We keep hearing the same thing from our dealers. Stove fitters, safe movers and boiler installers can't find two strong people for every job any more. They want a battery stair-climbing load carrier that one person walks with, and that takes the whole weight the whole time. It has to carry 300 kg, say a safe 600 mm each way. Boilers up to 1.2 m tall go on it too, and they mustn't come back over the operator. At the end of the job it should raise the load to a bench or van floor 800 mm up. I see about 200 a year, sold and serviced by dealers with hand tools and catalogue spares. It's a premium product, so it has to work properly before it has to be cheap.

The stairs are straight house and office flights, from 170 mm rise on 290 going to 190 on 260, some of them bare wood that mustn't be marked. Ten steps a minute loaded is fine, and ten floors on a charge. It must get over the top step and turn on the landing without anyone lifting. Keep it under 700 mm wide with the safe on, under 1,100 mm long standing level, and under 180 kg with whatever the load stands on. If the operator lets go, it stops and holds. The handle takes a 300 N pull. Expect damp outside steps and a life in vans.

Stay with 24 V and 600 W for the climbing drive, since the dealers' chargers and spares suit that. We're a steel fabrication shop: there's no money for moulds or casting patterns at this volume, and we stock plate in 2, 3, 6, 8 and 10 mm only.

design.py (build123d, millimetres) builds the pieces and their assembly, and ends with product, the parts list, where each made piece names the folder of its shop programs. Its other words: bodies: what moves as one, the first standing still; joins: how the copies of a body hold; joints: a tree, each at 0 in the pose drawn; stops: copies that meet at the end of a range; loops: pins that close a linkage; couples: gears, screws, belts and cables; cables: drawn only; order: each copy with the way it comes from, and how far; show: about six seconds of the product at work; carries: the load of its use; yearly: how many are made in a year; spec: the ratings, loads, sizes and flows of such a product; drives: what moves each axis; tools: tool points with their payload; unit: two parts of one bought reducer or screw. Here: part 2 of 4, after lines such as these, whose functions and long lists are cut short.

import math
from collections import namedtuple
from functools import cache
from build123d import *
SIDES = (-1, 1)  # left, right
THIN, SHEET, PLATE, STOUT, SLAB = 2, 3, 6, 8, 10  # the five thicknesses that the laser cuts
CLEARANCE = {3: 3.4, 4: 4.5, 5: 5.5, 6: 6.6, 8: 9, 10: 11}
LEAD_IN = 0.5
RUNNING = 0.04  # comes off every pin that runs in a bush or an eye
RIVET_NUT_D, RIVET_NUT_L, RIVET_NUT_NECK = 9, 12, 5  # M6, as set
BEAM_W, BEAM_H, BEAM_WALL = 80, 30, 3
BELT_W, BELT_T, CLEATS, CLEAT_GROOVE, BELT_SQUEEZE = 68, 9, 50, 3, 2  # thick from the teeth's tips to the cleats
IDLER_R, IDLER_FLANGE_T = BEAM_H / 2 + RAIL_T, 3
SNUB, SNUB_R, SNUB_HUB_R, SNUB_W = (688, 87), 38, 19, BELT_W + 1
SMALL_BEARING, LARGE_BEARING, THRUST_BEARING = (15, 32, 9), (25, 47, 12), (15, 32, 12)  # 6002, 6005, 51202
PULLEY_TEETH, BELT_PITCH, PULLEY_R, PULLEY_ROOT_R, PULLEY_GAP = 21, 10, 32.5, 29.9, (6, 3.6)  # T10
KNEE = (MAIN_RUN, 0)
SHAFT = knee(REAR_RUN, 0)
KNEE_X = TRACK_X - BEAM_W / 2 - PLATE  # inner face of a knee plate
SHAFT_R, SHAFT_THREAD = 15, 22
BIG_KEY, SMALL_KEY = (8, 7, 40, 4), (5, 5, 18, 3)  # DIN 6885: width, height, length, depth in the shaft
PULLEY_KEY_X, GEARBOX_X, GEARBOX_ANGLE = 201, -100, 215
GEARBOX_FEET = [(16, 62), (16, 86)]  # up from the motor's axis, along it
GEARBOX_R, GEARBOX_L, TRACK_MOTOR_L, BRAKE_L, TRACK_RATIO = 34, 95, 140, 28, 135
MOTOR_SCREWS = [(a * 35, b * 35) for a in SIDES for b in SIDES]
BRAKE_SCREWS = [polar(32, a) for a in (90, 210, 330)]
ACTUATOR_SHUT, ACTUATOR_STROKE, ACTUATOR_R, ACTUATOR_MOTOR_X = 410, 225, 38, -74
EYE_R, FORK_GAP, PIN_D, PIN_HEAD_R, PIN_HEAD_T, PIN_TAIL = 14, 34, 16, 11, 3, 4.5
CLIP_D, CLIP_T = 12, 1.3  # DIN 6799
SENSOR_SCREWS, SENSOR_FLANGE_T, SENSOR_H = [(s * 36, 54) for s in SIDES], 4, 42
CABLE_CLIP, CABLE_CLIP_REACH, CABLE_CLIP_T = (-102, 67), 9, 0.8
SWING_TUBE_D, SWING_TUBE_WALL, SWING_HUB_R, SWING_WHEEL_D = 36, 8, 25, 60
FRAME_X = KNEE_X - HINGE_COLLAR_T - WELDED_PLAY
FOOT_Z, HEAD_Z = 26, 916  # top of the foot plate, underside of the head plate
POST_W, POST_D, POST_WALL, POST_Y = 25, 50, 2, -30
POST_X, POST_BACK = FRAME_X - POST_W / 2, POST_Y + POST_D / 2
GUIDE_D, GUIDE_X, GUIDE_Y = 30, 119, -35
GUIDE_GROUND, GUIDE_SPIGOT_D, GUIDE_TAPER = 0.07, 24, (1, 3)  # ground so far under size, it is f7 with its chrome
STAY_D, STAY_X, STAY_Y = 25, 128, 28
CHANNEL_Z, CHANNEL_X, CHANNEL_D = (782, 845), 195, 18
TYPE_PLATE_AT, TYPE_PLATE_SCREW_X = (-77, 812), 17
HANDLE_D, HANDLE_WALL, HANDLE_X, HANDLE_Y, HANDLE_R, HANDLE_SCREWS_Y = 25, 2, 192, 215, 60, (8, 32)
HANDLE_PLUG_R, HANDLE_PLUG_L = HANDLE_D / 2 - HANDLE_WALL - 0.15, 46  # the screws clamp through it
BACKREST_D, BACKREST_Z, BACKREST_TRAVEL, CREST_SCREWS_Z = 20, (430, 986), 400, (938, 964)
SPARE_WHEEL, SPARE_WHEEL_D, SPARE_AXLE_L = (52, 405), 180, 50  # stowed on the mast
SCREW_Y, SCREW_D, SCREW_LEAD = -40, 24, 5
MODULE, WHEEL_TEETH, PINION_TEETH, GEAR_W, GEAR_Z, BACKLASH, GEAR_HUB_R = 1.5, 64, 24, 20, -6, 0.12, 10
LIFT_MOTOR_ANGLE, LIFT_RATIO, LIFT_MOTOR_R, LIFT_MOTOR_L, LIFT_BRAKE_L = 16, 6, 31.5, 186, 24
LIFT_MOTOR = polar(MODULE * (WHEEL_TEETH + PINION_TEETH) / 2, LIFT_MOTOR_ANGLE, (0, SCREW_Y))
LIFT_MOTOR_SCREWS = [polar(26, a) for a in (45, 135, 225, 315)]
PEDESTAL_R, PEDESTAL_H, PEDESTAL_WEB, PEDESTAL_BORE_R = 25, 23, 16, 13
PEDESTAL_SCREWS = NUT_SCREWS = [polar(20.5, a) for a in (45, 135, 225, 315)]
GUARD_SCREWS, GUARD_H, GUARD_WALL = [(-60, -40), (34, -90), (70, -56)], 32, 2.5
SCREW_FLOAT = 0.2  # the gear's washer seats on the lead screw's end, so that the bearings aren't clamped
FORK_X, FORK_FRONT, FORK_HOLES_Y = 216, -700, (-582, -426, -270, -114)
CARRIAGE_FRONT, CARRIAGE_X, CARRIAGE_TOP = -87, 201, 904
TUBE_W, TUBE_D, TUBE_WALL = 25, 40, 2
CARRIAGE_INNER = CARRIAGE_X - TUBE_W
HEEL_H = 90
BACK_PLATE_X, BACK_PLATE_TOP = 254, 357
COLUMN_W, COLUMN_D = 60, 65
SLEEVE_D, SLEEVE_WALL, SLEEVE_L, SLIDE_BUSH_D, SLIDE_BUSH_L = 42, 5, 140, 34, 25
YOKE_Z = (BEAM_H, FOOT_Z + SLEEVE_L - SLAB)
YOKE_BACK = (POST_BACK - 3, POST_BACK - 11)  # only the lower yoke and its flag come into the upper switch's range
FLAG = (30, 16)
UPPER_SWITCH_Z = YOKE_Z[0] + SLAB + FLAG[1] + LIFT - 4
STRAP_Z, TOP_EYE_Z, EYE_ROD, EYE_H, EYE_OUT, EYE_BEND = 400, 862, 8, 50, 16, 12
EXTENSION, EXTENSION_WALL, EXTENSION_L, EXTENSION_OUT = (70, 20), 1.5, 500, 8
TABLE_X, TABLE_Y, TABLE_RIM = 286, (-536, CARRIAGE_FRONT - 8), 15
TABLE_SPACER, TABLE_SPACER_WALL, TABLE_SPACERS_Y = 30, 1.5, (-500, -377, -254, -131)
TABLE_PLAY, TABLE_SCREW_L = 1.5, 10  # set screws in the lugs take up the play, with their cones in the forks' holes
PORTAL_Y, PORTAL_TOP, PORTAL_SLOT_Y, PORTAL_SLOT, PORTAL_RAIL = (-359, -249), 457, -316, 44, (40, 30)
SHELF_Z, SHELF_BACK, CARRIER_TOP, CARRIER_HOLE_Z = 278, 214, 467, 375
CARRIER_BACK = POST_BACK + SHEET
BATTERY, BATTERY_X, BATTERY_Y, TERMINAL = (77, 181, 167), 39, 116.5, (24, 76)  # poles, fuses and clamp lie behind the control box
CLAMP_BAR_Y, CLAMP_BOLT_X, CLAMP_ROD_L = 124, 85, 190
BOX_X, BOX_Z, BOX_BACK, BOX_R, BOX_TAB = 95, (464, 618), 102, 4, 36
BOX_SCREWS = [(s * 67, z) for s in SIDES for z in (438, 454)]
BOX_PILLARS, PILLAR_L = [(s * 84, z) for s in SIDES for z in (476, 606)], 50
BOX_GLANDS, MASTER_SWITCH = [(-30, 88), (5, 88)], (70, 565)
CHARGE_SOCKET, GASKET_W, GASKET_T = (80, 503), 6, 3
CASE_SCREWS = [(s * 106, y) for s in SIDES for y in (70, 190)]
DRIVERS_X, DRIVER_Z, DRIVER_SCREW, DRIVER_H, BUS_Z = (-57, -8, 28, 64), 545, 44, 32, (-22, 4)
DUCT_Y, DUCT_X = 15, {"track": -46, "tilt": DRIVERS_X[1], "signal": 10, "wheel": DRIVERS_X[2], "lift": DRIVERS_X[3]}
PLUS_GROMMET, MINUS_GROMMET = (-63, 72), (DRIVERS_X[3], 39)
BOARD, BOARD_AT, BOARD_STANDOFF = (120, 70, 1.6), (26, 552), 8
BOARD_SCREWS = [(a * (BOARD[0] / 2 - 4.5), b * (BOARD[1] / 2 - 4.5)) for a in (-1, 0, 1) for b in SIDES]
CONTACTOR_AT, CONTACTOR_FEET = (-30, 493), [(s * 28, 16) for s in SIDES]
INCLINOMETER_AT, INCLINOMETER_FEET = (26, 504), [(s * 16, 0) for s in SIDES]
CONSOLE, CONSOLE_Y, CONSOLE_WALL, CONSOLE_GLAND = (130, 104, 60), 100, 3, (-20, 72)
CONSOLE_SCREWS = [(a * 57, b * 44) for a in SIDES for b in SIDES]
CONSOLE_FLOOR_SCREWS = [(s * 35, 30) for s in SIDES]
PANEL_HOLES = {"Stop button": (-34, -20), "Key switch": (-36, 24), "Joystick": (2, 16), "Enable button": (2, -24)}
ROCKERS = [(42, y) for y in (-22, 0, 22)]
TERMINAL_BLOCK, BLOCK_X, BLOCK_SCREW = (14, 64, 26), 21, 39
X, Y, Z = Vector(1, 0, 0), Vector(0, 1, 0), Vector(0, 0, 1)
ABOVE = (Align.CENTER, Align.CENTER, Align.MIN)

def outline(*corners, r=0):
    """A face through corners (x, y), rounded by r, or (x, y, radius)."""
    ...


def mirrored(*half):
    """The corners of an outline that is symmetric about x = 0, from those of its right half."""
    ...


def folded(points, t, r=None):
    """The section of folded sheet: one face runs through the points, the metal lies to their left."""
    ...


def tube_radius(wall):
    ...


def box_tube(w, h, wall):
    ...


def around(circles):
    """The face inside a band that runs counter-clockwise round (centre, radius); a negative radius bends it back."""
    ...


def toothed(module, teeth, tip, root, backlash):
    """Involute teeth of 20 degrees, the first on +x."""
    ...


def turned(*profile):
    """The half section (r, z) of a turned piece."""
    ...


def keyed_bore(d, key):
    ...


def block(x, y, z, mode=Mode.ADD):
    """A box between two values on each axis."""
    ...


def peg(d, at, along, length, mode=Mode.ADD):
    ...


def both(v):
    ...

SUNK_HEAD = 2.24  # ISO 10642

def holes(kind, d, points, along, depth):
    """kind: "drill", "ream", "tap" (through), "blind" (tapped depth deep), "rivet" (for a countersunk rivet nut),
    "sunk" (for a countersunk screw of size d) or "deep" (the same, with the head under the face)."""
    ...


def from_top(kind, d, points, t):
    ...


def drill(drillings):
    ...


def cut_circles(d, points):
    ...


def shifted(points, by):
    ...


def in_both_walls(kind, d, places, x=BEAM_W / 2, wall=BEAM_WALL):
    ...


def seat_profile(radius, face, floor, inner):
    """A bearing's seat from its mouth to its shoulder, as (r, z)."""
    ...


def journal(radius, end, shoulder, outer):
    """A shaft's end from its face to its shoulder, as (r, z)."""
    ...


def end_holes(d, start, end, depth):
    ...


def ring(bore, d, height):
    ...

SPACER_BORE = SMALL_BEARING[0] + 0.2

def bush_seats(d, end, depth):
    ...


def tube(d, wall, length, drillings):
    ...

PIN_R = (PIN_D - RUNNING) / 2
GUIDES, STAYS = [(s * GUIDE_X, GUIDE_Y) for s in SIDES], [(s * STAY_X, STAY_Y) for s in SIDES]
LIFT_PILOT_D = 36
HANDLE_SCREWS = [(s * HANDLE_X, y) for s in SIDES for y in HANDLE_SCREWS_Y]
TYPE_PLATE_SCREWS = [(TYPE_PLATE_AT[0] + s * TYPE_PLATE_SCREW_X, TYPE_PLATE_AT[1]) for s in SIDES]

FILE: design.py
CHANNEL_HOLES = [*holes("tap", 12, [(0, POST_BACK, UPPER_SWITCH_Z)], Y, SHEET), *holes("tap", 3, [(x, POST_BACK, z) for x, z in TYPE_PLATE_SCREWS], Y, SHEET)]


def make_cross_channel():
    (low, high), back = CHANNEL_Z, POST_BACK + CHANNEL_D
    with BuildPart() as part:
        extrude(Plane.YZ * folded([(back, high), (POST_BACK, high), (POST_BACK, low), (back, low)], SHEET), CHANNEL_X, both=True)
        drill(CHANNEL_HOLES)
    return part.part


def make_type_plate():
    with BuildPart() as part:
        with BuildSketch():
            RectangleRounded(46, 34, 3)
            cut_circles(CLEARANCE[3], [(s * TYPE_PLATE_SCREW_X, 0) for s in SIDES])
        extrude(amount=THIN)
    return part.part


GROMMETS, GROMMET_D = [(x, DUCT_Y) for x in DUCT_X.values()], 15
CLAMP_BOLTS = [(x, CLAMP_BAR_Y) for x in both(CLAMP_BOLT_X)]
CLINCH_D, PANEL_D, GLAND_D = 6.4, 22, 12


def make_battery_carrier():
    under, web = SHELF_Z - SHEET, 2 * SHEET
    with BuildPart() as part:
        extrude(Plane.YZ * folded([(POST_BACK, under + 20), (POST_BACK, under), (POST_BACK + 20, under)], SHEET), FRAME_X - 6, both=True)
        with BuildSketch(Plane.XZ.offset(-CARRIER_BACK)):
            add(outline(*mirrored((FRAME_X - 6, under + web), (FRAME_X - 6, 350, 5), (105, 350, 10), (105, CARRIER_TOP, 8))))
            cut_circles(100, [(0, CARRIER_HOLE_Z)])
            cut_circles(CLEARANCE[5], BOX_SCREWS)
        extrude(amount=SHEET)
        with BuildSketch(Plane.XY.offset(under)):
            add(outline(*mirrored((FRAME_X - 6, POST_BACK + web), (FRAME_X - 6, 40, 10), (118, 70, 10), (118, SHELF_BACK, 8))))
        extrude(amount=SHEET)
        drill(holes("drill", GROMMET_D, [(*p, SHELF_Z) for p in GROMMETS], -Z, SHEET))
        drill(holes("drill", CLEARANCE[8], [(*p, SHELF_Z) for p in STAYS], -Z, SHEET))
        drill(holes("drill", CLEARANCE[6], [(*p, SHELF_Z) for p in CLAMP_BOLTS], -Z, SHEET))
        drill(holes("drill", CLINCH_D, [(*p, SHELF_Z) for p in CASE_SCREWS], -Z, SHEET))
    return part.part


BRACKET_HOLES = from_top("tap", 10, [(0, 0)], PLATE)


def make_wheel_bracket():
    front = POST_Y - 10 - SPARE_WHEEL[0]
    with BuildPart() as part:
        extrude(outline((front, -40, 4), (front + 35, -40, 10), (20, -18, 14), (20, 18, 14), (front + 35, 40, 10), (front, 40, 4)), PLATE)
        drill(BRACKET_HOLES)
    return part.part


def bar(d, length, drillings):
    with BuildPart() as part:
        Cylinder(d / 2, length, align=ABOVE)
        drill(drillings)
    return part.part


GUIDE_L, STAY_L, BACKREST_L = HEAD_Z - FOOT_Z, HEAD_Z - SLAB - SHELF_Z, BACKREST_Z[1] - BACKREST_Z[0]
GUIDE_R, GUIDE_FOOT, GUIDE_THREAD = (GUIDE_D - GUIDE_GROUND) / 2, LEAD_IN - SLAB, 26
GUIDE_SPIGOT = journal((GUIDE_SPIGOT_D - RUNNING) / 2, GUIDE_FOOT, 0, GUIDE_R)
GUIDE_HEAD = [(GUIDE_R - GUIDE_TAPER[0], GUIDE_L), (GUIDE_R, GUIDE_L - GUIDE_TAPER[1])]  # leads the bushes on
STAY_HOLES = end_holes(8, 0, STAY_L, 22)
BACKREST_HOLES = [*holes("blind", 6, [(0, 0, 0)], Z, 16), *holes("blind", 5, [(0, 0, BACKREST_L)], -Z, 9), *holes("blind", 5, [(0, BACKREST_D / 2, z - BACKREST_Z[0]) for z in CREST_SCREWS_Z], -Y, 12)]


def make_guide_bar():
    with BuildPart() as part:
        revolve(turned((0, GUIDE_FOOT), *GUIDE_SPIGOT, *reversed(GUIDE_HEAD), (0, GUIDE_L)), Axis.Z)
        drill(end_holes(10, GUIDE_FOOT, GUIDE_L, GUIDE_THREAD))
    return part.part


def make_stay():
    return bar(STAY_D, STAY_L, STAY_HOLES)


def make_backrest_rod():
    return bar(BACKREST_D, BACKREST_L, BACKREST_HOLES)


SLIDER_HOLES = from_top("drill", CLEARANCE[6], [(0, 0)], SLAB)


def make_backrest_slider():
    with BuildPart() as part:
        with BuildSketch():
            RectangleRounded(POST_W - 2 * POST_WALL - 0.6, POST_D - 2 * POST_WALL - 0.6, 3)
        extrude(amount=SLAB)
        drill(SLIDER_HOLES)
    return part.part


def make_crest():
    top = BACKREST_Z[1] + SHEET + 1
    with BuildPart() as part:
        with BuildSketch():
            add(outline(*mirrored((POST_X + 17, HEAD_Z + PLATE, 2), (POST_X + 17, top, 6), (POST_X - 13, top, 4), (POST_X - 22, top - 22, 12), (40, top - 26, 60), (12, top - 18, 30))))
            cut_circles(CLEARANCE[5], [(s * POST_X, z) for s in SIDES for z in CREST_SCREWS_Z])
        extrude(amount=PLATE)
    return part.part


def make_crest_lug():
    r = BACKREST_D / 2
    with BuildPart() as part:
        with BuildSketch():
            add(outline(*mirrored((r, -r - 1, r - 1), (r, r))))
            cut_circles(CLEARANCE[5], [(0, 0)])
        extrude(amount=SHEET)
    return part.part


HANDLE_HOLES = holes("drill", CLEARANCE[6], [(*p, HANDLE_D / 2) for p in HANDLE_SCREWS], -Z, HANDLE_D)


def make_handle():
    with BuildPart() as part:
        with BuildLine():
            FilletPolyline(*mirrored((HANDLE_X, POST_BACK), (HANDLE_X, HANDLE_Y)), radius=HANDLE_R)
        with BuildSketch(Plane((HANDLE_X, POST_BACK, 0), z_dir=Y)):
            Circle(HANDLE_D / 2)
            Circle(HANDLE_D / 2 - HANDLE_WALL, mode=Mode.SUBTRACT)
        sweep()
        drill(HANDLE_HOLES)
    return part.part


HANDLE_PLUG_OUTSIDE = [*journal(HANDLE_PLUG_R, HANDLE_PLUG_L, 0, HANDLE_D / 2), (HANDLE_D / 2, -SHEET)]
HANDLE_PLUG_HOLES = holes("drill", CLEARANCE[6], [(0, HANDLE_PLUG_R, y - POST_BACK) for y in HANDLE_SCREWS_Y], -Y, 2 * HANDLE_PLUG_R)


def make_handle_plug():
    with BuildPart() as part:
        revolve(turned((0, HANDLE_PLUG_L), *HANDLE_PLUG_OUTSIDE, (0, -SHEET)), Axis.Z)
        drill(HANDLE_PLUG_HOLES)
    return part.part


PEDESTAL_SEATS = (seat_profile(THRUST_BEARING[1] / 2, PEDESTAL_H, PEDESTAL_WEB, PEDESTAL_BORE_R), seat_profile(SMALL_BEARING[1] / 2, 0, SMALL_BEARING[2], PEDESTAL_BORE_R))
PEDESTAL_HOLES = holes("blind", 5, PEDESTAL_SCREWS, Z, 13)


def make_screw_pedestal():
    with BuildPart() as part:
        revolve(turned((PEDESTAL_R, 0), (PEDESTAL_R, PEDESTAL_H - LEAD_IN), (PEDESTAL_R - LEAD_IN, PEDESTAL_H), *PEDESTAL_SEATS[0], *reversed(PEDESTAL_SEATS[1])), Axis.Z)
        drill(PEDESTAL_HOLES)
    return part.part


def tip_radius(teeth):
    return MODULE * (teeth / 2 + 1)


def gear(teeth):
    with BuildPart() as part:
        extrude(toothed(MODULE, teeth, tip_radius(teeth), MODULE * (teeth / 2 - 1.25), BACKLASH), GEAR_W, dir=Z)
        extrude(keyed_bore(SMALL_BEARING[0], SMALL_KEY), GEAR_W, mode=Mode.SUBTRACT)
    return part.part


def make_lift_gear():
    return gear(WHEEL_TEETH)


def make_lift_pinion():
    return gear(PINION_TEETH)


GEAR_SPACER_L = FOOT_Z - GEAR_Z - GEAR_W


def make_gear_spacer():
    return ring(SPACER_BORE, 2 * GEAR_HUB_R, GEAR_SPACER_L)


def make_gear_guard():
    room = lambda more: around([((0, SCREW_Y), tip_radius(WHEEL_TEETH) + more), (LIFT_MOTOR, tip_radius(PINION_TEETH) + more)])
    with BuildPart() as part:
        extrude(room(2 + GUARD_WALL), GUARD_H, dir=Z)
        for p in GUARD_SCREWS:
            peg(18, p, Z, GUARD_H)
        extrude(Plane.XY.offset(GUARD_WALL) * room(2), GUARD_H, dir=Z, mode=Mode.SUBTRACT)
        drill(from_top("drill", CLEARANCE[4], GUARD_SCREWS, GUARD_H))
        drill(holes("drill", 9, GUARD_SCREWS, Z, GUARD_H - 6))
    return part.part


# ---------------------------------------------------------------- carriage and table

FORK_BACK = CARRIAGE_FRONT + TUBE_D
FORK_HOLES = in_both_walls("drill", CLEARANCE[6], FORK_HOLES_Y)
EXTENSION_X = EXTENSION[0] / 2
EXTENSION_PLAY = (BEAM_W - 2 * BEAM_WALL - EXTENSION[0]) / 2  # all round; it lies on the fork's floor, and its screw draws it to the inner wall
EXTENSION_HOLES = [h for s in SIDES for h in holes("rivet", RIVET_NUT_D, [(s * EXTENSION_X, y, EXTENSION_PLAY) for y in FORK_HOLES_Y[:3]], -s * X, EXTENSION_WALL)]
EXTENSION_FRONT = FORK_FRONT - EXTENSION_OUT + THIN


def make_fork():
    with BuildPart() as part:
        extrude(Plane.XZ.offset(-FORK_FRONT) * box_tube(BEAM_W, BEAM_H, BEAM_WALL), FORK_BACK - FORK_FRONT, dir=Y)
        drill(FORK_HOLES)
    return part.part


def make_fork_heel():
    with BuildPart() as part:
        extrude(outline((0, 0), (BEAM_W, 0), (BEAM_W, BEAM_H), (TUBE_W, HEEL_H), (0, HEEL_H), r=3), SHEET)
    return part.part


def make_fork_extension():
    with BuildPart() as part:
        extrude(Plane.XZ.offset(-EXTENSION_FRONT) * box_tube(*EXTENSION, EXTENSION_WALL), EXTENSION_L, dir=Y)
        drill(EXTENSION_HOLES)
    return part.part


def make_extension_end():
    x, z = EXTENSION_X + EXTENSION_PLAY, EXTENSION[1] / 2 + EXTENSION_PLAY
    with BuildPart() as part:
        with BuildSketch():
            RectangleRounded(2 * x, 2 * z, 3)
            cut_circles(18, [(0, 1 - z)])  # for a finger
        extrude(amount=THIN)
    return part.part


CARRIAGE_POST_L = CARRIAGE_TOP - BEAM_H
CARRIAGE_POST_HOLES = holes("drill", EYE_ROD + 0.2, [(TUBE_W / 2, 0, z + leg - BEAM_H) for z in (STRAP_Z, TOP_EYE_Z) for leg in both(EYE_H / 2)], -X, TUBE_W)
TOP_BAR_HOLES = holes("drill", 4, [(0, 0, -TUBE_D / 2)], Z, TUBE_WALL)  # vent


def make_carriage_post():
    with BuildPart() as part:
        extrude(box_tube(TUBE_W, TUBE_D, TUBE_WALL), CARRIAGE_POST_L)
        drill(CARRIAGE_POST_HOLES)
    return part.part


def make_top_bar():
    with BuildPart() as part:
        extrude(Plane.YZ * box_tube(TUBE_W, TUBE_D, TUBE_WALL), CARRIAGE_INNER, both=True)
        drill(TOP_BAR_HOLES)
    return part.part


def make_column():
    with BuildPart() as part:
        section = folded(mirrored((-COLUMN_W / 2, COLUMN_D), (-COLUMN_W / 2, 0)), SHEET)
        extrude(section, CARRIAGE_TOP - TUBE_D - YOKE_Z[1] - SLAB)
    return part.part


def make_back_plate():
    with BuildPart() as part:
        extrude(outline(*mirrored((BACK_PLATE_X, BEAM_H), (CARRIAGE_X - 3, BACK_PLATE_TOP, 3))), SHEET)
    return part.part


UPPER_YOKE_HOLES = from_top("tap", 5, shifted(NUT_SCREWS, (0, SCREW_Y)), SLAB)


def yoke(hole, back, drillings):
    clear = POST_Y - POST_D / 2 - 2
    with BuildPart() as part:
        with BuildSketch():
            add(outline(*mirrored((CARRIAGE_INNER, CARRIAGE_FRONT), (CARRIAGE_INNER, clear), (POST_X - 15, clear, 2), (POST_X - 15, GUIDE_Y - 4), (GUIDE_X - 28, GUIDE_Y - 4, 3),
                                  (GUIDE_X - 45, GUIDE_Y - 12, 10), (42, GUIDE_Y - 12, 6), (32, back, 12))))
            cut_circles(SLEEVE_D + 0.2, GUIDES)
            cut_circles(hole, [(0, SCREW_Y)])
            cut_circles(2 * LIFT_MOTOR_R + 3, [LIFT_MOTOR])
        extrude(amount=SLAB)
        drill(drillings)
    return part.part


def make_lower_yoke():
    return yoke(2 * PEDESTAL_R + 2, YOKE_BACK[0], [])


def make_upper_yoke():
    return yoke(SCREW_D + 4, YOKE_BACK[1], UPPER_YOKE_HOLES)


def make_switch_flag():
    with BuildPart() as part:
        extrude(outline(*mirrored((FLAG[0] / 2, 0), (FLAG[0] / 2, FLAG[1], 3))), SHEET)
    return part.part


SLEEVE_HOLES = bush_seats(SLIDE_BUSH_D, SLEEVE_L / 2, SLIDE_BUSH_L + 0.5)


def make_sleeve():
    return tube(SLEEVE_D, SLEEVE_WALL, SLEEVE_L, SLEEVE_HOLES)


def make_strap_eye():
    """Its legs pass through both walls of the post."""
    with BuildPart() as part:
        with BuildLine(Plane.XZ):
            FilletPolyline((-TUBE_W, -EYE_H / 2), (EYE_OUT, -EYE_H / 2), (EYE_OUT, EYE_H / 2), (-TUBE_W, EYE_H / 2), radius=EYE_BEND)
        with BuildSketch(Plane((-TUBE_W, 0, -EYE_H / 2), z_dir=X)):
            Circle(EYE_ROD / 2)
        sweep()
    return part.part


TABLE_D = TABLE_Y[1] - TABLE_Y[0]
TABLE_TOP = BEAM_H + TABLE_SPACER + 2 * THIN


def make_table_pan():
    with BuildPart() as part:
        extrude(Plane.XZ * folded(mirrored((-TABLE_X, TABLE_RIM), (-TABLE_X, 0)), THIN), TABLE_D / 2 - 2 * THIN - 1, both=True)
        extrude(Plane.YZ * folded(mirrored((-TABLE_D / 2, TABLE_RIM), (-TABLE_D / 2, 0)), THIN), TABLE_X - 2 * THIN - 1, both=True)
    return part.part


TABLE_SPACER_X = TABLE_X - THIN - TABLE_SPACER
TABLE_SPACER_HOLES = holes("drill", 8, [(x, TABLE_SPACER / 2, 0) for x in both(TABLE_SPACER_X - 15)], -Y, TABLE_SPACER_WALL)  # vents for the zinc bath
TABLE_LUG_HOLES = from_top("tap", 8, [(0, -BEAM_H / 2)], PLATE)


def make_table_side():
    with BuildPart() as part:
        extrude(Plane.XZ * box_tube(TABLE_SPACER, TABLE_SPACER, TABLE_SPACER_WALL), TABLE_D / 2 - 20, both=True)
    return part.part


def make_table_spacer():
    with BuildPart() as part:
        extrude(Plane.YZ * box_tube(TABLE_SPACER, TABLE_SPACER, TABLE_SPACER_WALL), TABLE_SPACER_X, both=True)
        drill(TABLE_SPACER_HOLES)
    return part.part


def make_table_lug():
    with BuildPart() as part:
        extrude(outline(*mirrored((30, 0), (22, -26, 5))), PLATE)
        drill(TABLE_LUG_HOLES)
    return part.part


def make_portal_post():
    with BuildPart() as part:
        with BuildSketch():
            add(outline((PORTAL_Y[0], BEAM_H + 4), (PORTAL_Y[1], BEAM_H + 4), (PORTAL_Y[1], PORTAL_TOP + 3), (PORTAL_Y[0], PORTAL_TOP + 3), r=3))
            with Locations((PORTAL_SLOT_Y, STRAP_Z)):
                RectangleRounded(PORTAL_SLOT, PORTAL_SLOT, 9, mode=Mode.SUBTRACT)
        extrude(amount=PLATE)
    return part.part


PORTAL_RAIL_HOLES = holes("drill", 10, [(s * (TABLE_X - 30), 0, -PORTAL_RAIL[1] / 2) for s in SIDES], Z, TUBE_WALL)  # vents for the zinc bath


def make_portal_rail():
    with BuildPart() as part:
        extrude(Plane.YZ * box_tube(*PORTAL_RAIL, TUBE_WALL), TABLE_X, both=True)
        drill(PORTAL_RAIL_HOLES)
    return part.part


# ---------------------------------------------------------------- batteries and controls

def make_battery_case():
    back, top, front = SHELF_BACK - 2, BOX_Z[0] - 1, 46
    with BuildPart() as part:
        with BuildSketch(Plane.XY.offset(SHELF_Z + 2 * THIN + 1)):
            add(folded(mirrored((BOX_X, front), (BOX_X, back)), THIN))
        extrude(amount=top - SHELF_Z - 4 * THIN - 2)
        for s in SIDES:
            block((s * (BOX_X - THIN), s * BOX_X), (front, back - 8), (top - 10, top))
        extrude(Plane.YZ * folded([(back, top - 20), (back, top), (LID_Y + SHEET + 1, top)], THIN), BOX_X - 2 * THIN - 1, both=True)
        foot = folded([(BOX_X - THIN, SHELF_Z + 20), (BOX_X - THIN, SHELF_Z), (BOX_X + 21, SHELF_Z)], THIN)
        for face in (foot, foot.mirror(Plane.YZ)):
            extrude(Plane.XZ.offset(-55) * face, 148, dir=Y)
        drill(holes("drill", CLEARANCE[5], [(*p, SHELF_Z) for p in CASE_SCREWS], Z, THIN))
    return part.part


def make_battery_clamp():
    with BuildPart() as part:
        with BuildSketch():
            RectangleRounded(2 * CLAMP_BOLT_X + 14, 18, 4)
            cut_circles(CLEARANCE[6], [(x, 0) for x in both(CLAMP_BOLT_X)])
        extrude(amount=SHEET)
    return part.part


def strip(points, width):
    with BuildPart() as part:
        with BuildSketch():
            add(outline((points[0] - 14, -width / 2), (points[-1] + 14, -width / 2), (points[-1] + 14, width / 2), (points[0] - 14, width / 2), r=3))
            cut_circles(CLEARANCE[5], [(x, 0) for x in points])
        extrude(amount=THIN)
    return part.part


LINK_SCREWS_X, POLES_Y = both(BATTERY_X - TERMINAL[0]), BATTERY_Y + TERMINAL[1]


def make_battery_link():
    return strip(LINK_SCREWS_X, 14)


def make_bus_bar():
    return strip(DRIVERS_X, 12)


BOX_WALL = CARRIER_BACK + SHEET  # the wall that carries the drivers
PLATE_Y = BOX_WALL + PILLAR_L + SHEET  # the inner plate's face; the lid carries nothing
LID_Y, BOARD_Y = PLATE_Y + PILLAR_L, PLATE_Y - SHEET + BOARD_STANDOFF
DRIVER_SCREWS = [(x, DRIVER_Z + s * DRIVER_SCREW) for x in DRIVERS_X for s in SIDES]
BOX_HOLES = holes("tap", 3, [(x, BOX_WALL, z) for x, z in DRIVER_SCREWS], -Y, SHEET)
BOX_HOLES += holes("drill", CLEARANCE[5], [(x, CARRIER_BACK, z) for x, z in BOX_PILLARS], Y, SHEET)


def make_control_box():
    (low, top), tab = BOX_Z, BOX_X - BOX_R - SHEET - 1
    with BuildPart() as part:
        with BuildSketch(Plane.XY.offset(low)):
            add(folded(mirrored((-BOX_X, BOX_BACK), (-BOX_X, CARRIER_BACK)), SHEET, BOX_R))
        extrude(amount=top - low - SHEET)
        extrude(Plane.XZ.offset(-CARRIER_BACK) * outline(*mirrored((tab, low - BOX_TAB, 8), (tab, low))), SHEET, dir=Y)
        drill(holes("drill", CLINCH_D, [(x, CARRIER_BACK, z) for x, z in BOX_SCREWS], Y, SHEET))
        drill(holes("drill", PANEL_D + 0.4, [(-BOX_X, *MASTER_SWITCH)], X, SHEET))
        drill(holes("drill", PANEL_D + 0.4, [(BOX_X, *CHARGE_SOCKET)], -X, SHEET))
        drill(BOX_HOLES)
    return part.part


FLOOR_GROMMETS = [*((x, DUCT_Y) for x in (*DRIVERS_X, DUCT_X["signal"])), PLUS_GROMMET, MINUS_GROMMET]


def box_end(inset, d, points):
    """A plate that is welded all along the box's three walls."""
    with BuildPart() as part:
        with BuildSketch():
            add(outline(*mirrored((BOX_X - inset, CARRIER_BACK + inset, BOX_R + SHEET - inset), (BOX_X - inset, BOX_BACK))))
            cut_circles(d, points)
        extrude(amount=SHEET)
    return part.part


def make_box_roof():
    return box_end(0, GLAND_D + 0.3, BOX_GLANDS)


def make_box_floor():
    return box_end(SHEET, GROMMET_D, FLOOR_GROMMETS)


def seen_from_behind(points, at):
    """Places (x, z) on the mast, for points of a part that faces the lid."""
    return [(at[0] - x, at[1] + y) for x, y in points]


PLATE_SCREWS = seen_from_behind(CONTACTOR_FEET, CONTACTOR_AT) + seen_from_behind(INCLINOMETER_FEET, INCLINOMETER_AT)
INNER_PLATE_HOLES = from_top("tap", 3, PLATE_SCREWS, SHEET)
STANDOFF_D = 4.2


def make_inner_plate():
    """Notched for the master switch, and for the leads to the drivers at its top and bottom."""
    x, low, top = BOX_X - 5, BOX_Z[0] + 6, BOX_Z[1] - 6
    with BuildPart() as part:
        with BuildSketch():
            add(outline((-x, low), (2, low), (2, 489), (62, 489), (62, low), (x, low), (x, top), (77, top), (77, 594), (-10, 594), (-10, top), (-x, top),
                        (-x, 590), (-38, 590), (-38, 538), (-x, 538), r=3))
            cut_circles(CLEARANCE[5], BOX_PILLARS)
            cut_circles(STANDOFF_D, seen_from_behind(BOARD_SCREWS, BOARD_AT))
        extrude(amount=SHEET)
        drill(INNER_PLATE_HOLES)
    return part.part


def lid_outline(inset):
    return outline(*mirrored((BOX_X - inset, BOX_Z[0] + inset), (BOX_X - inset, BOX_Z[1] - inset)), r=2)


def make_box_lid():
    with BuildPart() as part:
        with BuildSketch():
            add(lid_outline(0))
            cut_circles(CLEARANCE[5], BOX_PILLARS)
        extrude(amount=SHEET)
    return part.part


def make_lid_gasket():
    """The box's edges press a third of the way into it."""
    with BuildPart() as part:
        with BuildSketch():
            add(lid_outline(0))
            add(lid_outline(GASKET_W), mode=Mode.SUBTRACT)
        extrude(amount=GASKET_T)
    return part.part


def make_logic_board():
    with BuildPart() as part:
        with BuildSketch():
            Rectangle(*BOARD[:2])
            cut_circles(3.2, BOARD_SCREWS)
        extrude(amount=BOARD[2])
    return part.part


def make_console():
    w, d, h = CONSOLE
    with BuildPart() as part:
        with BuildSketch():
            RectangleRounded(w, d, 10)
        extrude(amount=h)
        fillet(part.edges().group_by(Axis.Z)[-1], 4)
        with BuildSketch():
            RectangleRounded(w - 2 * CONSOLE_WALL, d - 2 * CONSOLE_WALL, 7)
        extrude(amount=h - CONSOLE_WALL, mode=Mode.SUBTRACT)
        for p in CONSOLE_SCREWS:
            peg(12, p, Z, h - CONSOLE_WALL)
        drill(holes("drill", 2.8, CONSOLE_SCREWS, Z, 14))
        drill(from_top("drill", PANEL_D + 0.4, PANEL_HOLES.values(), h))
        with Locations(*[(*p, h) for p in ROCKERS]):
            Box(19.2, 12.9, 2 * CONSOLE_WALL, mode=Mode.SUBTRACT)
    return part.part


BLOCK_SCREWS = [(BLOCK_X, CONSOLE_Y + s * BLOCK_SCREW) for s in SIDES]
CONSOLE_FLOOR_HOLES = from_top("tap", 3, BLOCK_SCREWS, SHEET)


def make_console_floor():
    with BuildPart() as part:
        with BuildSketch():
            add(outline(*mirrored((CONSOLE[0] / 2, 18), (CONSOLE[0] / 2, CONSOLE_Y + CONSOLE[1] / 2)), r=10))
            cut_circles(CLEARANCE[6], CONSOLE_FLOOR_SCREWS)
            cut_circles(4, shifted(CONSOLE_SCREWS, (0, CONSOLE_Y)))
            cut_circles(GLAND_D + 0.3, [CONSOLE_GLAND])
        extrude(amount=SHEET)
        drill(CONSOLE_FLOOR_HOLES)
    return part.part


# ---------------------------------------------------------------- standard parts

# Steel screws are class 8.8 or better, and are set with thread-locker
SCREWS = {
    "Housing screw": ("ISO4762", 4, 16), "Gearbox screw": ("ISO10642", 8, 20), "Track motor screw": ("ISO4762", 5, 16), "Brake screw": ("ISO4762", 4, 35),
    "Pulley screw": ("ISO7380", 8, 20), "Rail screw": ("ISO10642", 6, 30), "Idler plate screw": ("ISO10642", 6, 12), "Axle screw": ("ISO4762", 8, 20),
    "Jack screw": ("ISO4017", 6, 35), "Snub screw": ("ISO7380", 10, 16), "Cover screw": ("ISO7380", 6, 16), "Shield screw": ("ISO7380", 6, 16),
    "Cross bar screw": ("ISO4762", 8, 16), "Sensor screw": ("ISO7380", 3, 8), "Hinge screw": ("ISO10642", 4, 10), "Clevis screw": ("ISO10642", 8, 16),
    "Pedestal screw": ("ISO10642", 5, 20), "Lift motor screw": ("ISO10642", 5, 20), "Gear screw": ("ISO7380", 6, 16), "Guard screw": ("ISO4762", 4, 14),
    "Guide foot screw": ("ISO7380", 10, 25), "Guide head screw": ("ISO7380", 10, 25), "Head plate screw": ("ISO7380", 8, 16), "Nut screw": ("ISO4762", 5, 18),
    "Stay head screw": ("ISO7380", 8, 25), "Stay foot screw": ("ISO7380", 8, 20), "Slider screw": ("ISO7380", 6, 25), "Flange screw": ("ISO10642", 3, 10),
    "Crest screw": ("ISO7380", 5, 16), "Handle screw": ("ISO7380", 6, 35), "Extension screw": ("ISO7380", 6, 16), "Type plate screw": ("ISO7380", 3, 5),
    "Battery rod": ("ROD", 6, CLAMP_ROD_L), "Terminal screw": ("ISO7380", 5, 12), "Clip screw": ("ISO7380", 4, 8), "Case screw": ("ISO7380", 5, 8),
    "Box screw": ("ISO7380", 5, 10), "Pillar screw": ("ISO7380", 5, 12), "Driver screw": ("ISO7380", 3, 6), "Board screw": ("ISO7380", 3, 6),
    "Console screw": ("TAPPING", 3.5, 13), "Console floor screw": ("ISO7380", 6, 12), "Lug screw": ("ISO7380", 5, 10),
}
WASHER_T, GUIDE_WASHER_T = 1.6, 2.5
CAP_HEAD = {4: 7, 5: 8.5, 6: 10, 8: 13}
BUTTON_HEAD = {3: 5.7, 4: 7.6, 5: 9.5, 6: 10.5, 8: 14, 10: 17.5}


def hexagon(flats, z, height, mode=Mode.ADD):
    with BuildSketch(Plane.XY.offset(z)) as section:
        RegularPolygon(flats / 2, 6, major_radius=False)
    extrude(section.sketch, height, mode=mode)


@cache
def make_screw(standard, d, length):
    r, tip = d / 2, [(0, -length), (0.4 * d, -length), (d / 2, 0.1 * d - length)]
    with BuildPart() as part:
        if standard == "ISO4762":
            top, head = d, [(r, 0), (CAP_HEAD[d] / 2, 0), (CAP_HEAD[d] / 2, d, 0.1 * d)]
        elif standard == "ISO10642":
            top, head = 0, [(r, (1 - SUNK_HEAD) * r), (SUNK_HEAD * r, 0)]
        elif standard in ("ISO4017", "ROD"):
            top, head = 0, [(r, 0)]
        elif standard == "TAPPING":
            top, head = 2.9, [(r, 0), (3.3, 0), (3.3, 1.7), (2.25, 2.9)]
        else:
            top, head = 0.55 * d, [(r, 0), (BUTTON_HEAD[d] / 2, 0), (BUTTON_HEAD[d] / 2, 0.2 * d, 0.15 * d), (0.45 * d, 0.55 * d)]
        revolve(turned(*tip, *head, (0, top)), Axis.Z)
        if standard == "ISO4017":
            hexagon(10, 0, 4)
        elif standard != "ROD":
            hexagon(0.62 * d, top - 0.4 * d, 0.4 * d, Mode.SUBTRACT)
    return part.part


def make_nut(d, flats, height):
    with BuildPart() as part:
        hexagon(flats, 0, height)
        Cylinder(d / 2, height, align=ABOVE, mode=Mode.SUBTRACT)
    return part.part


def lathe_form(*profile):
    with BuildPart() as part:
        revolve(turned(*profile), Axis.Z)
    return part.part


def make_inner_ring(size):
    return ring(size[0], size[0] + 0.32 * (size[1] - size[0]), size[2])


def make_outer_ring(size):
    return ring(size[0] + 0.32 * (size[1] - size[0]) + 0.6, size[1], size[2])


THRUST_RACE = 3.5


def make_thrust_seat():
    bore, d, height = THRUST_BEARING
    return lathe_form((bore / 2 + 1, 0), (d / 2, 0), (d / 2, THRUST_RACE), (d / 2 - 2, THRUST_RACE), (d / 2 - 2, height - THRUST_RACE), (bore / 2 + 1, height - THRUST_RACE))


def make_bush(bore, d, length, flange_d, flange_t):
    return lathe_form((bore / 2, -length), (d / 2, -length), (d / 2, 0), (flange_d / 2, 0), (flange_d / 2, flange_t), (bore / 2, flange_t))

def make_key(key):
    with BuildPart() as part:
        with BuildSketch(Plane((0, 0, 0), x_dir=Z, z_dir=X)):
            SlotOverall(key[2], key[0])
        extrude(amount=key[1])
    return part.part


def make_clip():
    with BuildPart() as part:
        with BuildSketch():
            Circle(11.5)
            Circle(CLIP_D / 2, mode=Mode.SUBTRACT)
            Polygon((0, -5), (12, -7), (12, 7), (0, 5), align=None, mode=Mode.SUBTRACT)
        extrude(amount=CLIP_T)
    return part.part


def make_gland():
    with BuildPart() as part:
        revolve(turned((3.3, -8), (GLAND_D / 2, -8), (GLAND_D / 2, 7), (8.3, 7), (8.3, 22, 4), (3.3, 22)), Axis.Z)
        hexagon(15, 0, 3.5)
        peg(6.6, (0, 0, 0), Z, 4, Mode.SUBTRACT)
    return part.part


def make_grommet():
    r = GROMMET_D / 2
    return lathe_form((5.5, -SHEET - 2), (r, -SHEET - 2), (r + 0.7, -SHEET), (r, -SHEET), (r, 0), (r + 1.2, 0), (r + 1.2, 2), (5.5, 2))


def make_post_cap():
    with BuildPart() as part:
        with BuildSketch():
            RectangleRounded(TUBE_W, TUBE_D, tube_radius(TUBE_WALL))
        extrude(amount=2)
        with BuildSketch():
            RectangleRounded(TUBE_W - 2 * TUBE_WALL, TUBE_D - 2 * TUBE_WALL, 2)
        extrude(amount=-12)
    return part.part


def make_rivet_nut(wall):
    r, neck, end = RIVET_NUT_D / 2, -RIVET_NUT_NECK, -RIVET_NUT_L
    bulge = [(r, -wall), (r + wall / 2, -wall), (r + wall / 2, -wall - 1.5), (r, -wall - 1.5)]
    return lathe_form((3.3, 0), (r + LEAD_IN, 0), (r, -LEAD_IN), *bulge, (r, end), (3, end), (3, neck), (3.3, neck))


CONE_TIP_R = 1


def make_table_screw():  # ISO 4027
    with BuildPart() as part:
        revolve(turned((0, 0), (4, 0), (4, 4 - CONE_TIP_R - TABLE_SCREW_L), (CONE_TIP_R, -TABLE_SCREW_L), (0, -TABLE_SCREW_L)), Axis.Z)
        hexagon(4, -4, 4, Mode.SUBTRACT)
    return part.part


def make_cable_clip():
    r = 2 + CABLE_CLIP_T
    with BuildPart() as part:
        block(both(5), (-CABLE_CLIP_REACH, 5), (0, CABLE_CLIP_T))
        peg(2 * r, (-5, -CABLE_CLIP_REACH, r), X, 10)
        peg(4, (-5, -CABLE_CLIP_REACH, r), X, 10, Mode.SUBTRACT)
        drill(from_top("drill", CLEARANCE[4], [(0, 0)], CABLE_CLIP_T))
    return part.part


def make_wheel_axle():  # ISO 7379
    with BuildPart() as part:
        revolve(turned((0, -16), (5, -16), (5, 0), (6, 0), (6, SPARE_AXLE_L), (9, SPARE_AXLE_L), (9, SPARE_AXLE_L + 9, 1), (0, SPARE_AXLE_L + 9)), Axis.Z)
        hexagon(6, SPARE_AXLE_L + 4, 5, Mode.SUBTRACT)
    return part.part


def make_clamp_lever():
    with BuildPart() as part:
        revolve(turned((0, 0), (3.2, 0), (4, 0.8), (4, 34), (6, 34), (6, 66), (8.5, 66), (8.5, 84, 4), (0, 84)), Axis.Z)
        extrude(Plane.YZ * outline((0, 70), (30, 84, 30), (60, 106, 3), (56, 112, 3), (26, 94, 30), (0, 82)), 5, both=True)
    return part.part


# ---------------------------------------------------------------- bought units

def belt_face(depth):
    """All that lies inside the belt's teeth, and depth of its thickness."""
    return around([*((at, IDLER_R + depth) for at in ((0, 0), KNEE, SHAFT)), (SNUB, depth - BELT_T - SNUB_R)])


def make_belt():
    back = belt_face(BELT_T)
    with BuildPart() as part:
        with BuildSketch(Plane.YZ):
            add(back)
            add(belt_face(0), mode=Mode.SUBTRACT)
            cut_circles(2 * PULLEY_R, [SHAFT])
            cut_circles(2 * CLEAT_GROOVE, [back.outer_wire() @ ((k + 0.3) / CLEATS) for k in range(CLEATS)])
        extrude(amount=BELT_W / 2, both=True)
    return part.part


GEARBOX_PAD = -KNEE_X - GEARBOX_X
GEARBOX_THREADS = [*holes("tap", 8, [(*p, GEARBOX_PAD) for p in GEARBOX_FEET], Z, 18), *holes("tap", 5, [(a, GEARBOX_L, b) for a, b in MOTOR_SCREWS], -Y, 10)]


def make_gearbox():
    with BuildPart() as part:
        extrude(outline(*mirrored((GEARBOX_R, -GEARBOX_R, GEARBOX_R), (GEARBOX_R, GEARBOX_L - 10))), 34, both=True)
        fillet(part.edges().filter_by(Plane.XY).filter_by(lambda e: e.center().Y < GEARBOX_L - 11), 5)
        Cylinder(27, 80)
        extrude(Plane.XZ.offset(-GEARBOX_L) * outline(*mirrored((42, -42), (42, 42)), r=7), 12, dir=-Y)
        extrude(Plane.XY.offset(GEARBOX_PAD) * outline((6, 50), (26, 50), (26, GEARBOX_L), (6, GEARBOX_L), r=6), 37)
        Cylinder(22.7, 80, mode=Mode.SUBTRACT)
        Cylinder(31, 34, mode=Mode.SUBTRACT)
        peg(20.4, (0, 26, 0), Y, 20, Mode.SUBTRACT)
        peg(24.4, (0, 44.8, 0), Y, GEARBOX_L, Mode.SUBTRACT)
        drill(GEARBOX_THREADS)
    return part.part


def make_gearbox_output():
    with BuildPart() as part:
        Cylinder(22.5, 82)
        Cylinder(30, 33)
        extrude(keyed_bore(2 * SHAFT_R, BIG_KEY), 41, both=True, mode=Mode.SUBTRACT)
    return part.part


def motor_shaft(start, length, mode=Mode.ADD):
    """A shaft of 11 with a flat, along y."""
    with BuildSketch() as section:
        Circle(5.5)
        with Locations((7, 0)):
            Rectangle(5, 11, mode=Mode.SUBTRACT)
    extrude(Plane.XZ.offset(-start) * section.sketch, length, dir=Y, mode=mode)


def make_gearbox_worm():
    with BuildPart() as part:
        peg(20, (0, 31.5, 0), Y, 20)
        peg(24, (0, 45, 0), Y, GEARBOX_L - 45.2)
        motor_shaft(GEARBOX_L - 24, 24, Mode.SUBTRACT)
    return part.part


TRACK_MOTOR_THREADS = holes("tap", 4, [(a, TRACK_MOTOR_L, b) for a, b in BRAKE_SCREWS], -Y, 10)
TRACK_PLUG = (0, 85, 54)


def make_track_motor():
    with BuildPart() as part:
        peg(80, (0, 0, 0), Y, TRACK_MOTOR_L)
        extrude(Plane.XZ * outline(*mirrored((42, -42), (42, 42)), r=7), 8, dir=Y)
        block(both(16), (TRACK_PLUG[1], 130), (34, TRACK_PLUG[2] + 9))
        peg(58, (0, 12, 0), Y, TRACK_MOTOR_L - 24, Mode.SUBTRACT)
        peg(12.1, (0, 0, 0), Y, TRACK_MOTOR_L, Mode.SUBTRACT)
        drill(holes("drill", CLEARANCE[5], [(a, 0, b) for a, b in MOTOR_SCREWS], Y, 8) + TRACK_MOTOR_THREADS)
    return part.part


def make_track_rotor():
    with BuildPart() as part:
        peg(12, (0, 0, 0), Y, TRACK_MOTOR_L)
        peg(56.5, (0, 12.5, 0), Y, 88)
        peg(30, (0, 100, 0), Y, TRACK_MOTOR_L - 112.5)
        motor_shaft(-22, TRACK_MOTOR_L + 34)
    return part.part


def make_brake():
    with BuildPart() as part:
        peg(76, (0, 0, 0), Y, BRAKE_L)
        chamfer(part.edges().sort_by(Axis.Y)[-1], 1.5)
        peg(54, (0, 0, 0), Y, 9, Mode.SUBTRACT)
        peg(20, (0, 0, 0), Y, 16, Mode.SUBTRACT)
        drill(holes("drill", CLEARANCE[4], [(a, 0, b) for a, b in BRAKE_SCREWS], Y, BRAKE_L))
    return part.part


def make_brake_disc():
    with BuildPart() as part:
        peg(52, (0, 0.2, 0), Y, 8.6)
        motor_shaft(0, 9, Mode.SUBTRACT)
    return part.part


GEAR_CASE_Y, ACTUATOR_MOTOR_END, ACTUATOR_TUBE_END, ACTUATOR_ROD_D = (28, 85), 240, 345, 30
ACTUATOR_NOSE_Y, EYE_NUT_T = 22, 2.5
BASE_PLUG, TOP_PLUG = (ACTUATOR_MOTOR_X + 26, GEAR_CASE_Y[0] - 4, -14), (ACTUATOR_MOTOR_X + 26, ACTUATOR_MOTOR_END + 6, 18)


def eye(neck):
    """An actuator's eye at the origin, with a neck that reaches to y."""
    extrude(Plane.YZ * outline((neck, -EYE_R), (neck, EYE_R), (-math.copysign(EYE_R, neck), EYE_R, EYE_R), (-math.copysign(EYE_R, neck), -EYE_R, EYE_R)), FORK_GAP / 2 - 0.3, both=True)
    peg(PIN_D, (-FORK_GAP / 2, 0, 0), X, FORK_GAP, Mode.SUBTRACT)


def make_actuator_housing():
    (base, deck), r, x = GEAR_CASE_Y, ACTUATOR_R, ACTUATOR_MOTOR_X
    gear_case = lambda less: outline((x - r + less, less - r), (r - less, less - r), (r - less, r - less), (x - r + less, r - less), r=r - less)
    with BuildPart() as part:
        extrude(Plane.XZ.offset(-base) * gear_case(0), 26, dir=Y)
        fillet(part.edges().group_by(Axis.Y)[0], 9)
        extrude(Plane.XZ.offset(-base - 26) * gear_case(1.2), 1.5, dir=Y)
        extrude(Plane.XZ.offset(-base - 27.5) * gear_case(0), deck - base - 27.5, dir=Y)
        extrude(Plane.XZ.offset(-deck) * outline((x - r, -r, r), (-27, -r, 12), (-27, r, 12), (x - r, r, r)), ACTUATOR_MOTOR_END - deck, dir=Y)
        fillet(part.edges().group_by(Axis.Y)[-1], 8)
        extrude(Plane.XZ.offset(-base) * outline((-36, -12, 4), (-8, -29, 10), (29, -29, 26), (29, 29, 26), (-8, 29, 10), (-36, 12, 4)), base - ACTUATOR_NOSE_Y, dir=-Y)
        peg(16, BASE_PLUG, Y, 6)
        peg(16, TOP_PLUG, -Y, 8)
        for p in ((x - 18, base, 14), (x - 18, base, -14), (x + 26, base, 18)):
            peg(10, p, Y, 4, Mode.SUBTRACT)
            peg(7, Vector(p) + Y, Y, 3)
        for s in SIDES:
            block((x, x + 33), (165, 225), (s * (r - 0.6), s * r), Mode.SUBTRACT)
    return part.part


def make_actuator_eye():
    with BuildPart() as part:
        with BuildSketch(Plane.XZ.offset(-ACTUATOR_NOSE_Y)):
            RegularPolygon(23, 6)
        extrude(amount=EYE_NUT_T)
        eye(ACTUATOR_NOSE_Y)
    return part.part


ACTUATOR_SECTION = outline(*mirrored((25, -28), (25, 28)), r=9)


def make_actuator_tube():
    start = GEAR_CASE_Y[1]
    with BuildPart() as part:
        extrude(Plane.XZ.offset(-start) * ACTUATOR_SECTION, ACTUATOR_TUBE_END - start, dir=Y)
        peg(40, (0, start, 0), Y, ACTUATOR_TUBE_END - start, Mode.SUBTRACT)
        for s in SIDES:
            block((9, 12), (start, ACTUATOR_TUBE_END), (s * 25, s * 28), Mode.SUBTRACT)
    return part.part


def make_actuator_cap():
    with BuildPart() as part:
        extrude(Plane.XZ.offset(-ACTUATOR_TUBE_END) * ACTUATOR_SECTION, 12, dir=Y)
        peg(ACTUATOR_ROD_D + 0.1, (0, ACTUATOR_TUBE_END, 0), Y, 12, Mode.SUBTRACT)
        for a in SIDES:
            for b in SIDES:
                peg(6, (a * 17, ACTUATOR_TUBE_END + 12, b * 20), Y, 2)
    return part.part


def make_actuator_rod():
    foot = GEAR_CASE_Y[1] - ACTUATOR_SHUT
    with BuildPart() as part:
        peg(39.9, (0, foot, 0), Y, ACTUATOR_TUBE_END - GEAR_CASE_Y[1] - ACTUATOR_STROKE)
        peg(ACTUATOR_ROD_D, (0, foot, 0), Y, -foot - 22)
        eye(-24)
        peg(20, (0, foot, 0), Y, 270, Mode.SUBTRACT)
    return part.part


def make_turning_wheel():
    r, w = SWING_WHEEL_D / 2, FORK_GAP / 2 - 0.3
    half = [(PIN_D / 2, w), (13, w), (13, w - 4), (r - 10, w - 4), (r - 10, w - 2), (r, w - 2, 4)]
    return lathe_form(*half, *[(c[0], -c[1], *c[2:]) for c in reversed(half)])


SPARE_RIM_R, SPARE_TYRE_Z, SPARE_HUB_L = 72, (8, 46), SPARE_AXLE_L - 0.5


def make_spare_hub():
    (low, high), rim = SPARE_TYRE_Z, SPARE_RIM_R - 8
    with BuildPart() as part:
        revolve(turned((6.05, 0), (20, 0), (20, 24), (rim, 24), (rim, low), (SPARE_RIM_R, low), (SPARE_RIM_R, high), (rim, high), (rim, 30), (20, 30), (20, SPARE_HUB_L), (6.05, SPARE_HUB_L)), Axis.Z)
        with Locations((0, 0, (low + high) / 2)), PolarLocations(10 + rim / 2, 8):
            Box(rim - 16, 5, high - low - 6)
    return part.part


def make_spare_tyre():
    low, high = SPARE_TYRE_Z
    return lathe_form((SPARE_RIM_R, low), (SPARE_WHEEL_D / 2, low, 12), (SPARE_WHEEL_D / 2, high, 12), (SPARE_RIM_R, high))


def make_step_sensor():
    with BuildPart() as part:
        extrude(Plane.YZ * outline((40, 0), (70, 0), (70, -SENSOR_H, 3), (30, -SENSOR_H, 3), (30, -14, 3)), 30, both=True)
        extrude(outline(*mirrored((42, 40), (42, 70)), r=5), -SENSOR_FLANGE_T)
        for s in SIDES:
            peg(7, (s * 22, 30, -24), -Y, 1.5)
            peg(16, (s * 14, 50, -SENSOR_H), Z, 2, Mode.SUBTRACT)
        drill(holes("drill", CLEARANCE[3], SENSOR_SCREWS, -Z, SENSOR_FLANGE_T))
    return part.part


LIFT_MOTOR_THREADS = holes("tap", 5, LIFT_MOTOR_SCREWS, Z, 14)
GEAR_END, GEAR_KEY_Z = GEAR_Z + 0.5, GEAR_Z + GEAR_W / 2
SCREW_END = GEAR_Z - SCREW_FLOAT
GEAR_END_THREADS, SCREW_END_THREADS = (holes("tap", 6, [(0, 0, z)], Z, 18) for z in (GEAR_END, SCREW_END))


def make_lift_motor():
    top, r = LIFT_MOTOR_L, LIFT_MOTOR_R
    with BuildPart() as part:
        revolve(turned((10.1, -4), (LIFT_PILOT_D / 2, -4), (LIFT_PILOT_D / 2, 0), (r - 0.5, 0), (r - 0.5, 66), (r, 66), (r, top), (6.1, top), (6.1, top - 12),
                       (25, top - 12), (25, 76), (6.1, 76), (6.1, 56), (21, 56), (21, 20), (10.1, 20)), Axis.Z)
        drill(LIFT_MOTOR_THREADS)
    return part.part


LIFT_PLUG = (0, 22, LIFT_BRAKE_L + 4)


def make_lift_brake():
    r = LIFT_MOTOR_R - 1
    with BuildPart() as part:
        revolve(turned((0, 9), (22, 9), (22, 0), (r, 0), (r, LIFT_BRAKE_L, 2), (0, LIFT_BRAKE_L)), Axis.Z)
        peg(14, LIFT_PLUG, -Z, 5)
    return part.part


def keyway(z):
    with BuildSketch(Plane((SMALL_BEARING[0] / 2 - SMALL_KEY[3], 0, z), x_dir=Z, z_dir=X)) as slot:
        SlotOverall(SMALL_KEY[2], SMALL_KEY[0])
    extrude(slot.sketch, SMALL_KEY[1], mode=Mode.SUBTRACT)


def make_lift_motor_shaft():
    r, shoulder = SMALL_BEARING[0] / 2, GEAR_Z + GEAR_W
    with BuildPart() as part:
        revolve(turned((0, GEAR_END), (r, GEAR_END), (r, shoulder), (10, shoulder), (10, FOOT_Z + 20.2), (20, FOOT_Z + 20.2), (20, FOOT_Z + 55), (0, FOOT_Z + 55)), Axis.Z)
        keyway(GEAR_KEY_Z)
        drill(GEAR_END_THREADS)
    return part.part


def make_lift_rotor():
    top = LIFT_MOTOR_L
    return lathe_form((0, 55.5), (6, 55.5), (6, 76.5), (24, 76.5), (24, 155), (14, 155), (14, top - 12.5), (6, top - 12.5), (6, top + 0.2), (21, top + 0.2), (21, top + 8.8), (0, top + 8.8))


SCREW_SHOULDER = FOOT_Z + PEDESTAL_WEB + THRUST_BEARING[2]


def make_lead_screw():
    r, tip = SMALL_BEARING[0] / 2, PIN_R
    with BuildPart() as part:
        revolve(turned((0, SCREW_END), *journal(r, SCREW_END, SCREW_SHOULDER, SCREW_D / 2), (SCREW_D / 2, HEAD_Z - 8), (tip, HEAD_Z - 8),
                       (tip, HEAD_Z + 9), (tip - 1, HEAD_Z + 10), (0, HEAD_Z + 10)), Axis.Z)
        keyway(GEAR_KEY_Z)
        drill(SCREW_END_THREADS)
    return part.part


def make_lead_nut():  # in one with the backup nut that trails under it
    bore, backup = SCREW_D / 2 + 0.1, [(14, -50), (14, -53), (15.5, -53), (15.5, -78)]
    with BuildPart() as part:
        revolve(turned((bore, 0), (PEDESTAL_R, 0), (PEDESTAL_R, -SLAB), (15.5, -SLAB), (15.5, -50), *backup, (bore, -78)), Axis.Z)
        drill(holes("drill", CLEARANCE[5], NUT_SCREWS, -Z, SLAB))
    return part.part


SWITCH_L = 34


def make_limit_switch():
    return lathe_form((0, 0), (6, 0), (6, -SWITCH_L + 4), (4, -SWITCH_L + 4), (4, -SWITCH_L), (0, -SWITCH_L))


TERMINAL_H = 3
BATTERY_THREADS = holes("tap", 5, [(s * TERMINAL[0], TERMINAL[1], BATTERY[2] + TERMINAL_H) for s in SIDES], -Z, 14)


def make_battery():
    with BuildPart() as part:
        with BuildSketch():
            RectangleRounded(*BATTERY[:2], 4)
        extrude(amount=BATTERY[2])
        for hole in BATTERY_THREADS:
            peg(14, hole.at, -Z, TERMINAL_H)
        drill(BATTERY_THREADS)
    return part.part


FUSE_OUTLET, BRANCH_OUTLET, LUG_END = (0, -48, 4), (15, -48, 4), (21, 0, 4)


def make_fuse():
    """The main fuse and the branch fuse lie side by side in one holder on the battery's pole."""
    with BuildPart() as part:
        block(both(7), (-14, 7), (0, THIN))
        block((-8, 22), (FUSE_OUTLET[1], -12), (0, 10))
        peg(CLEARANCE[5], (0, 0, 0), Z, THIN, Mode.SUBTRACT)
    return part.part


def make_cable_lug():
    with BuildPart() as part:
        with BuildSketch():
            SlotCenterPoint((4, 0), (8, 0), 12)
            Circle(CLEARANCE[5] / 2, mode=Mode.SUBTRACT)
        extrude(amount=THIN)
        peg(8, LUG_END, -X, 12)
    return part.part


DRIVER_THREADS = holes("tap", 5, [(0, -z, DRIVER_H) for z in BUS_Z], -Z, 12)
DRIVER_BODY = DRIVER_SCREW - 6


def make_driver(width):  # y points down the mast
    with BuildPart() as part:
        Box(width, 2 * DRIVER_SCREW + 10, SHEET, align=ABOVE)
        Box(width, 2 * DRIVER_BODY, DRIVER_H - 5, align=ABOVE)
        for hole in DRIVER_THREADS:
            peg(11, hole.at, -Z, 5)
        block(both(8), (-32, -24), (0, DRIVER_H))
        drill(DRIVER_THREADS + holes("drill", CLEARANCE[3], [(0, s * DRIVER_SCREW) for s in SIDES], Z, SHEET))
    return part.part


def make_footed_box(size, feet):
    with BuildPart() as part:
        Box(*size, align=ABOVE)
        with BuildSketch():
            add(outline(*[(x, y) for x, y in ((min(p[0] for p in feet) - 5, min(p[1] for p in feet) - 5), (max(p[0] for p in feet) + 5, min(p[1] for p in feet) - 5),
                                              (max(p[0] for p in feet) + 5, max(p[1] for p in feet) + 5), (min(p[0] for p in feet) - 5, max(p[1] for p in feet) + 5))], r=4))
        extrude(amount=SHEET)
        drill(holes("drill", CLEARANCE[3], feet, Z, SHEET))
    return part.part


CONTACTOR, INCLINOMETER = (44, 44, 42), (22, 22, 16)


def make_contactor():
    return make_footed_box(CONTACTOR, CONTACTOR_FEET)


def make_inclinometer():
    return make_footed_box(INCLINOMETER, INCLINOMETER_FEET)


def make_terminal_block():
    return make_footed_box(TERMINAL_BLOCK, [(0, s * BLOCK_SCREW) for s in SIDES])


PILLAR_STUD, MASTER_BODY = 10, (44, 46)
PILLAR_THREADS = [*holes("tap", 5, [(0, 0, 0)], Z, 14), *holes("tap", 5, [(0, 0, PILLAR_L)], -Z, 14)]


def make_pillar():
    with BuildPart() as part:
        hexagon(8, 0, PILLAR_L)
        drill(PILLAR_THREADS)
    return part.part


def make_lid_pillar():
    with BuildPart() as part:
        hexagon(8, 0, PILLAR_L)
        peg(5, (0, 0, 0), -Z, PILLAR_STUD)
        drill(PILLAR_THREADS[1:])
    return part.part


def make_master_switch():
    with BuildPart() as part:
        block(both(MASTER_BODY[0] / 2), both(MASTER_BODY[0] / 2), (-SHEET - MASTER_BODY[1], -SHEET))
        peg(PANEL_D, (0, 0, -SHEET), Z, 11)
        peg(8, (0, 0, 0), Z, 24)
    return part.part


def make_master_knob():
    return lathe_form((4, 14), (10, 14), (10, 20), (20, 22, 1), (20, 31, 6), (0, 33), (0, 24), (4, 24))


PANEL_BODY = 30


def panel_unit(*head):
    return lathe_form((0, -PANEL_BODY), (PANEL_D / 2, -PANEL_BODY), (PANEL_D / 2, 0), (14, 0), (14, 5, 1), *head)


def make_stop_button():
    return panel_unit((9, 5), (9, 14), (18, 16, 1), (18, 26, 6), (0, 28))


def make_enable_button():
    """It lies under its collar, so that leaning on the console doesn't press it."""
    return panel_unit((13, 5), (13, 12), (11, 12), (11, 8), (0, 8))


def make_key_switch():
    with BuildPart() as part:
        add(panel_unit((8, 5), (8, 8), (0, 8)))
        extrude(Plane.XZ * outline(*mirrored((4, 7), (4, 12), (10, 14, 2), (10, 30, 6))), 1, both=True)
    return part.part


def make_charge_socket():
    return panel_unit((9.6, 5), (9.6, -14), (7.8, -14), (7.8, 3), (0, 3))


def make_joystick():
    return panel_unit((11, 5), (4, 18), (4, 26), (9, 30, 3), (9, 48, 7), (0, 48))
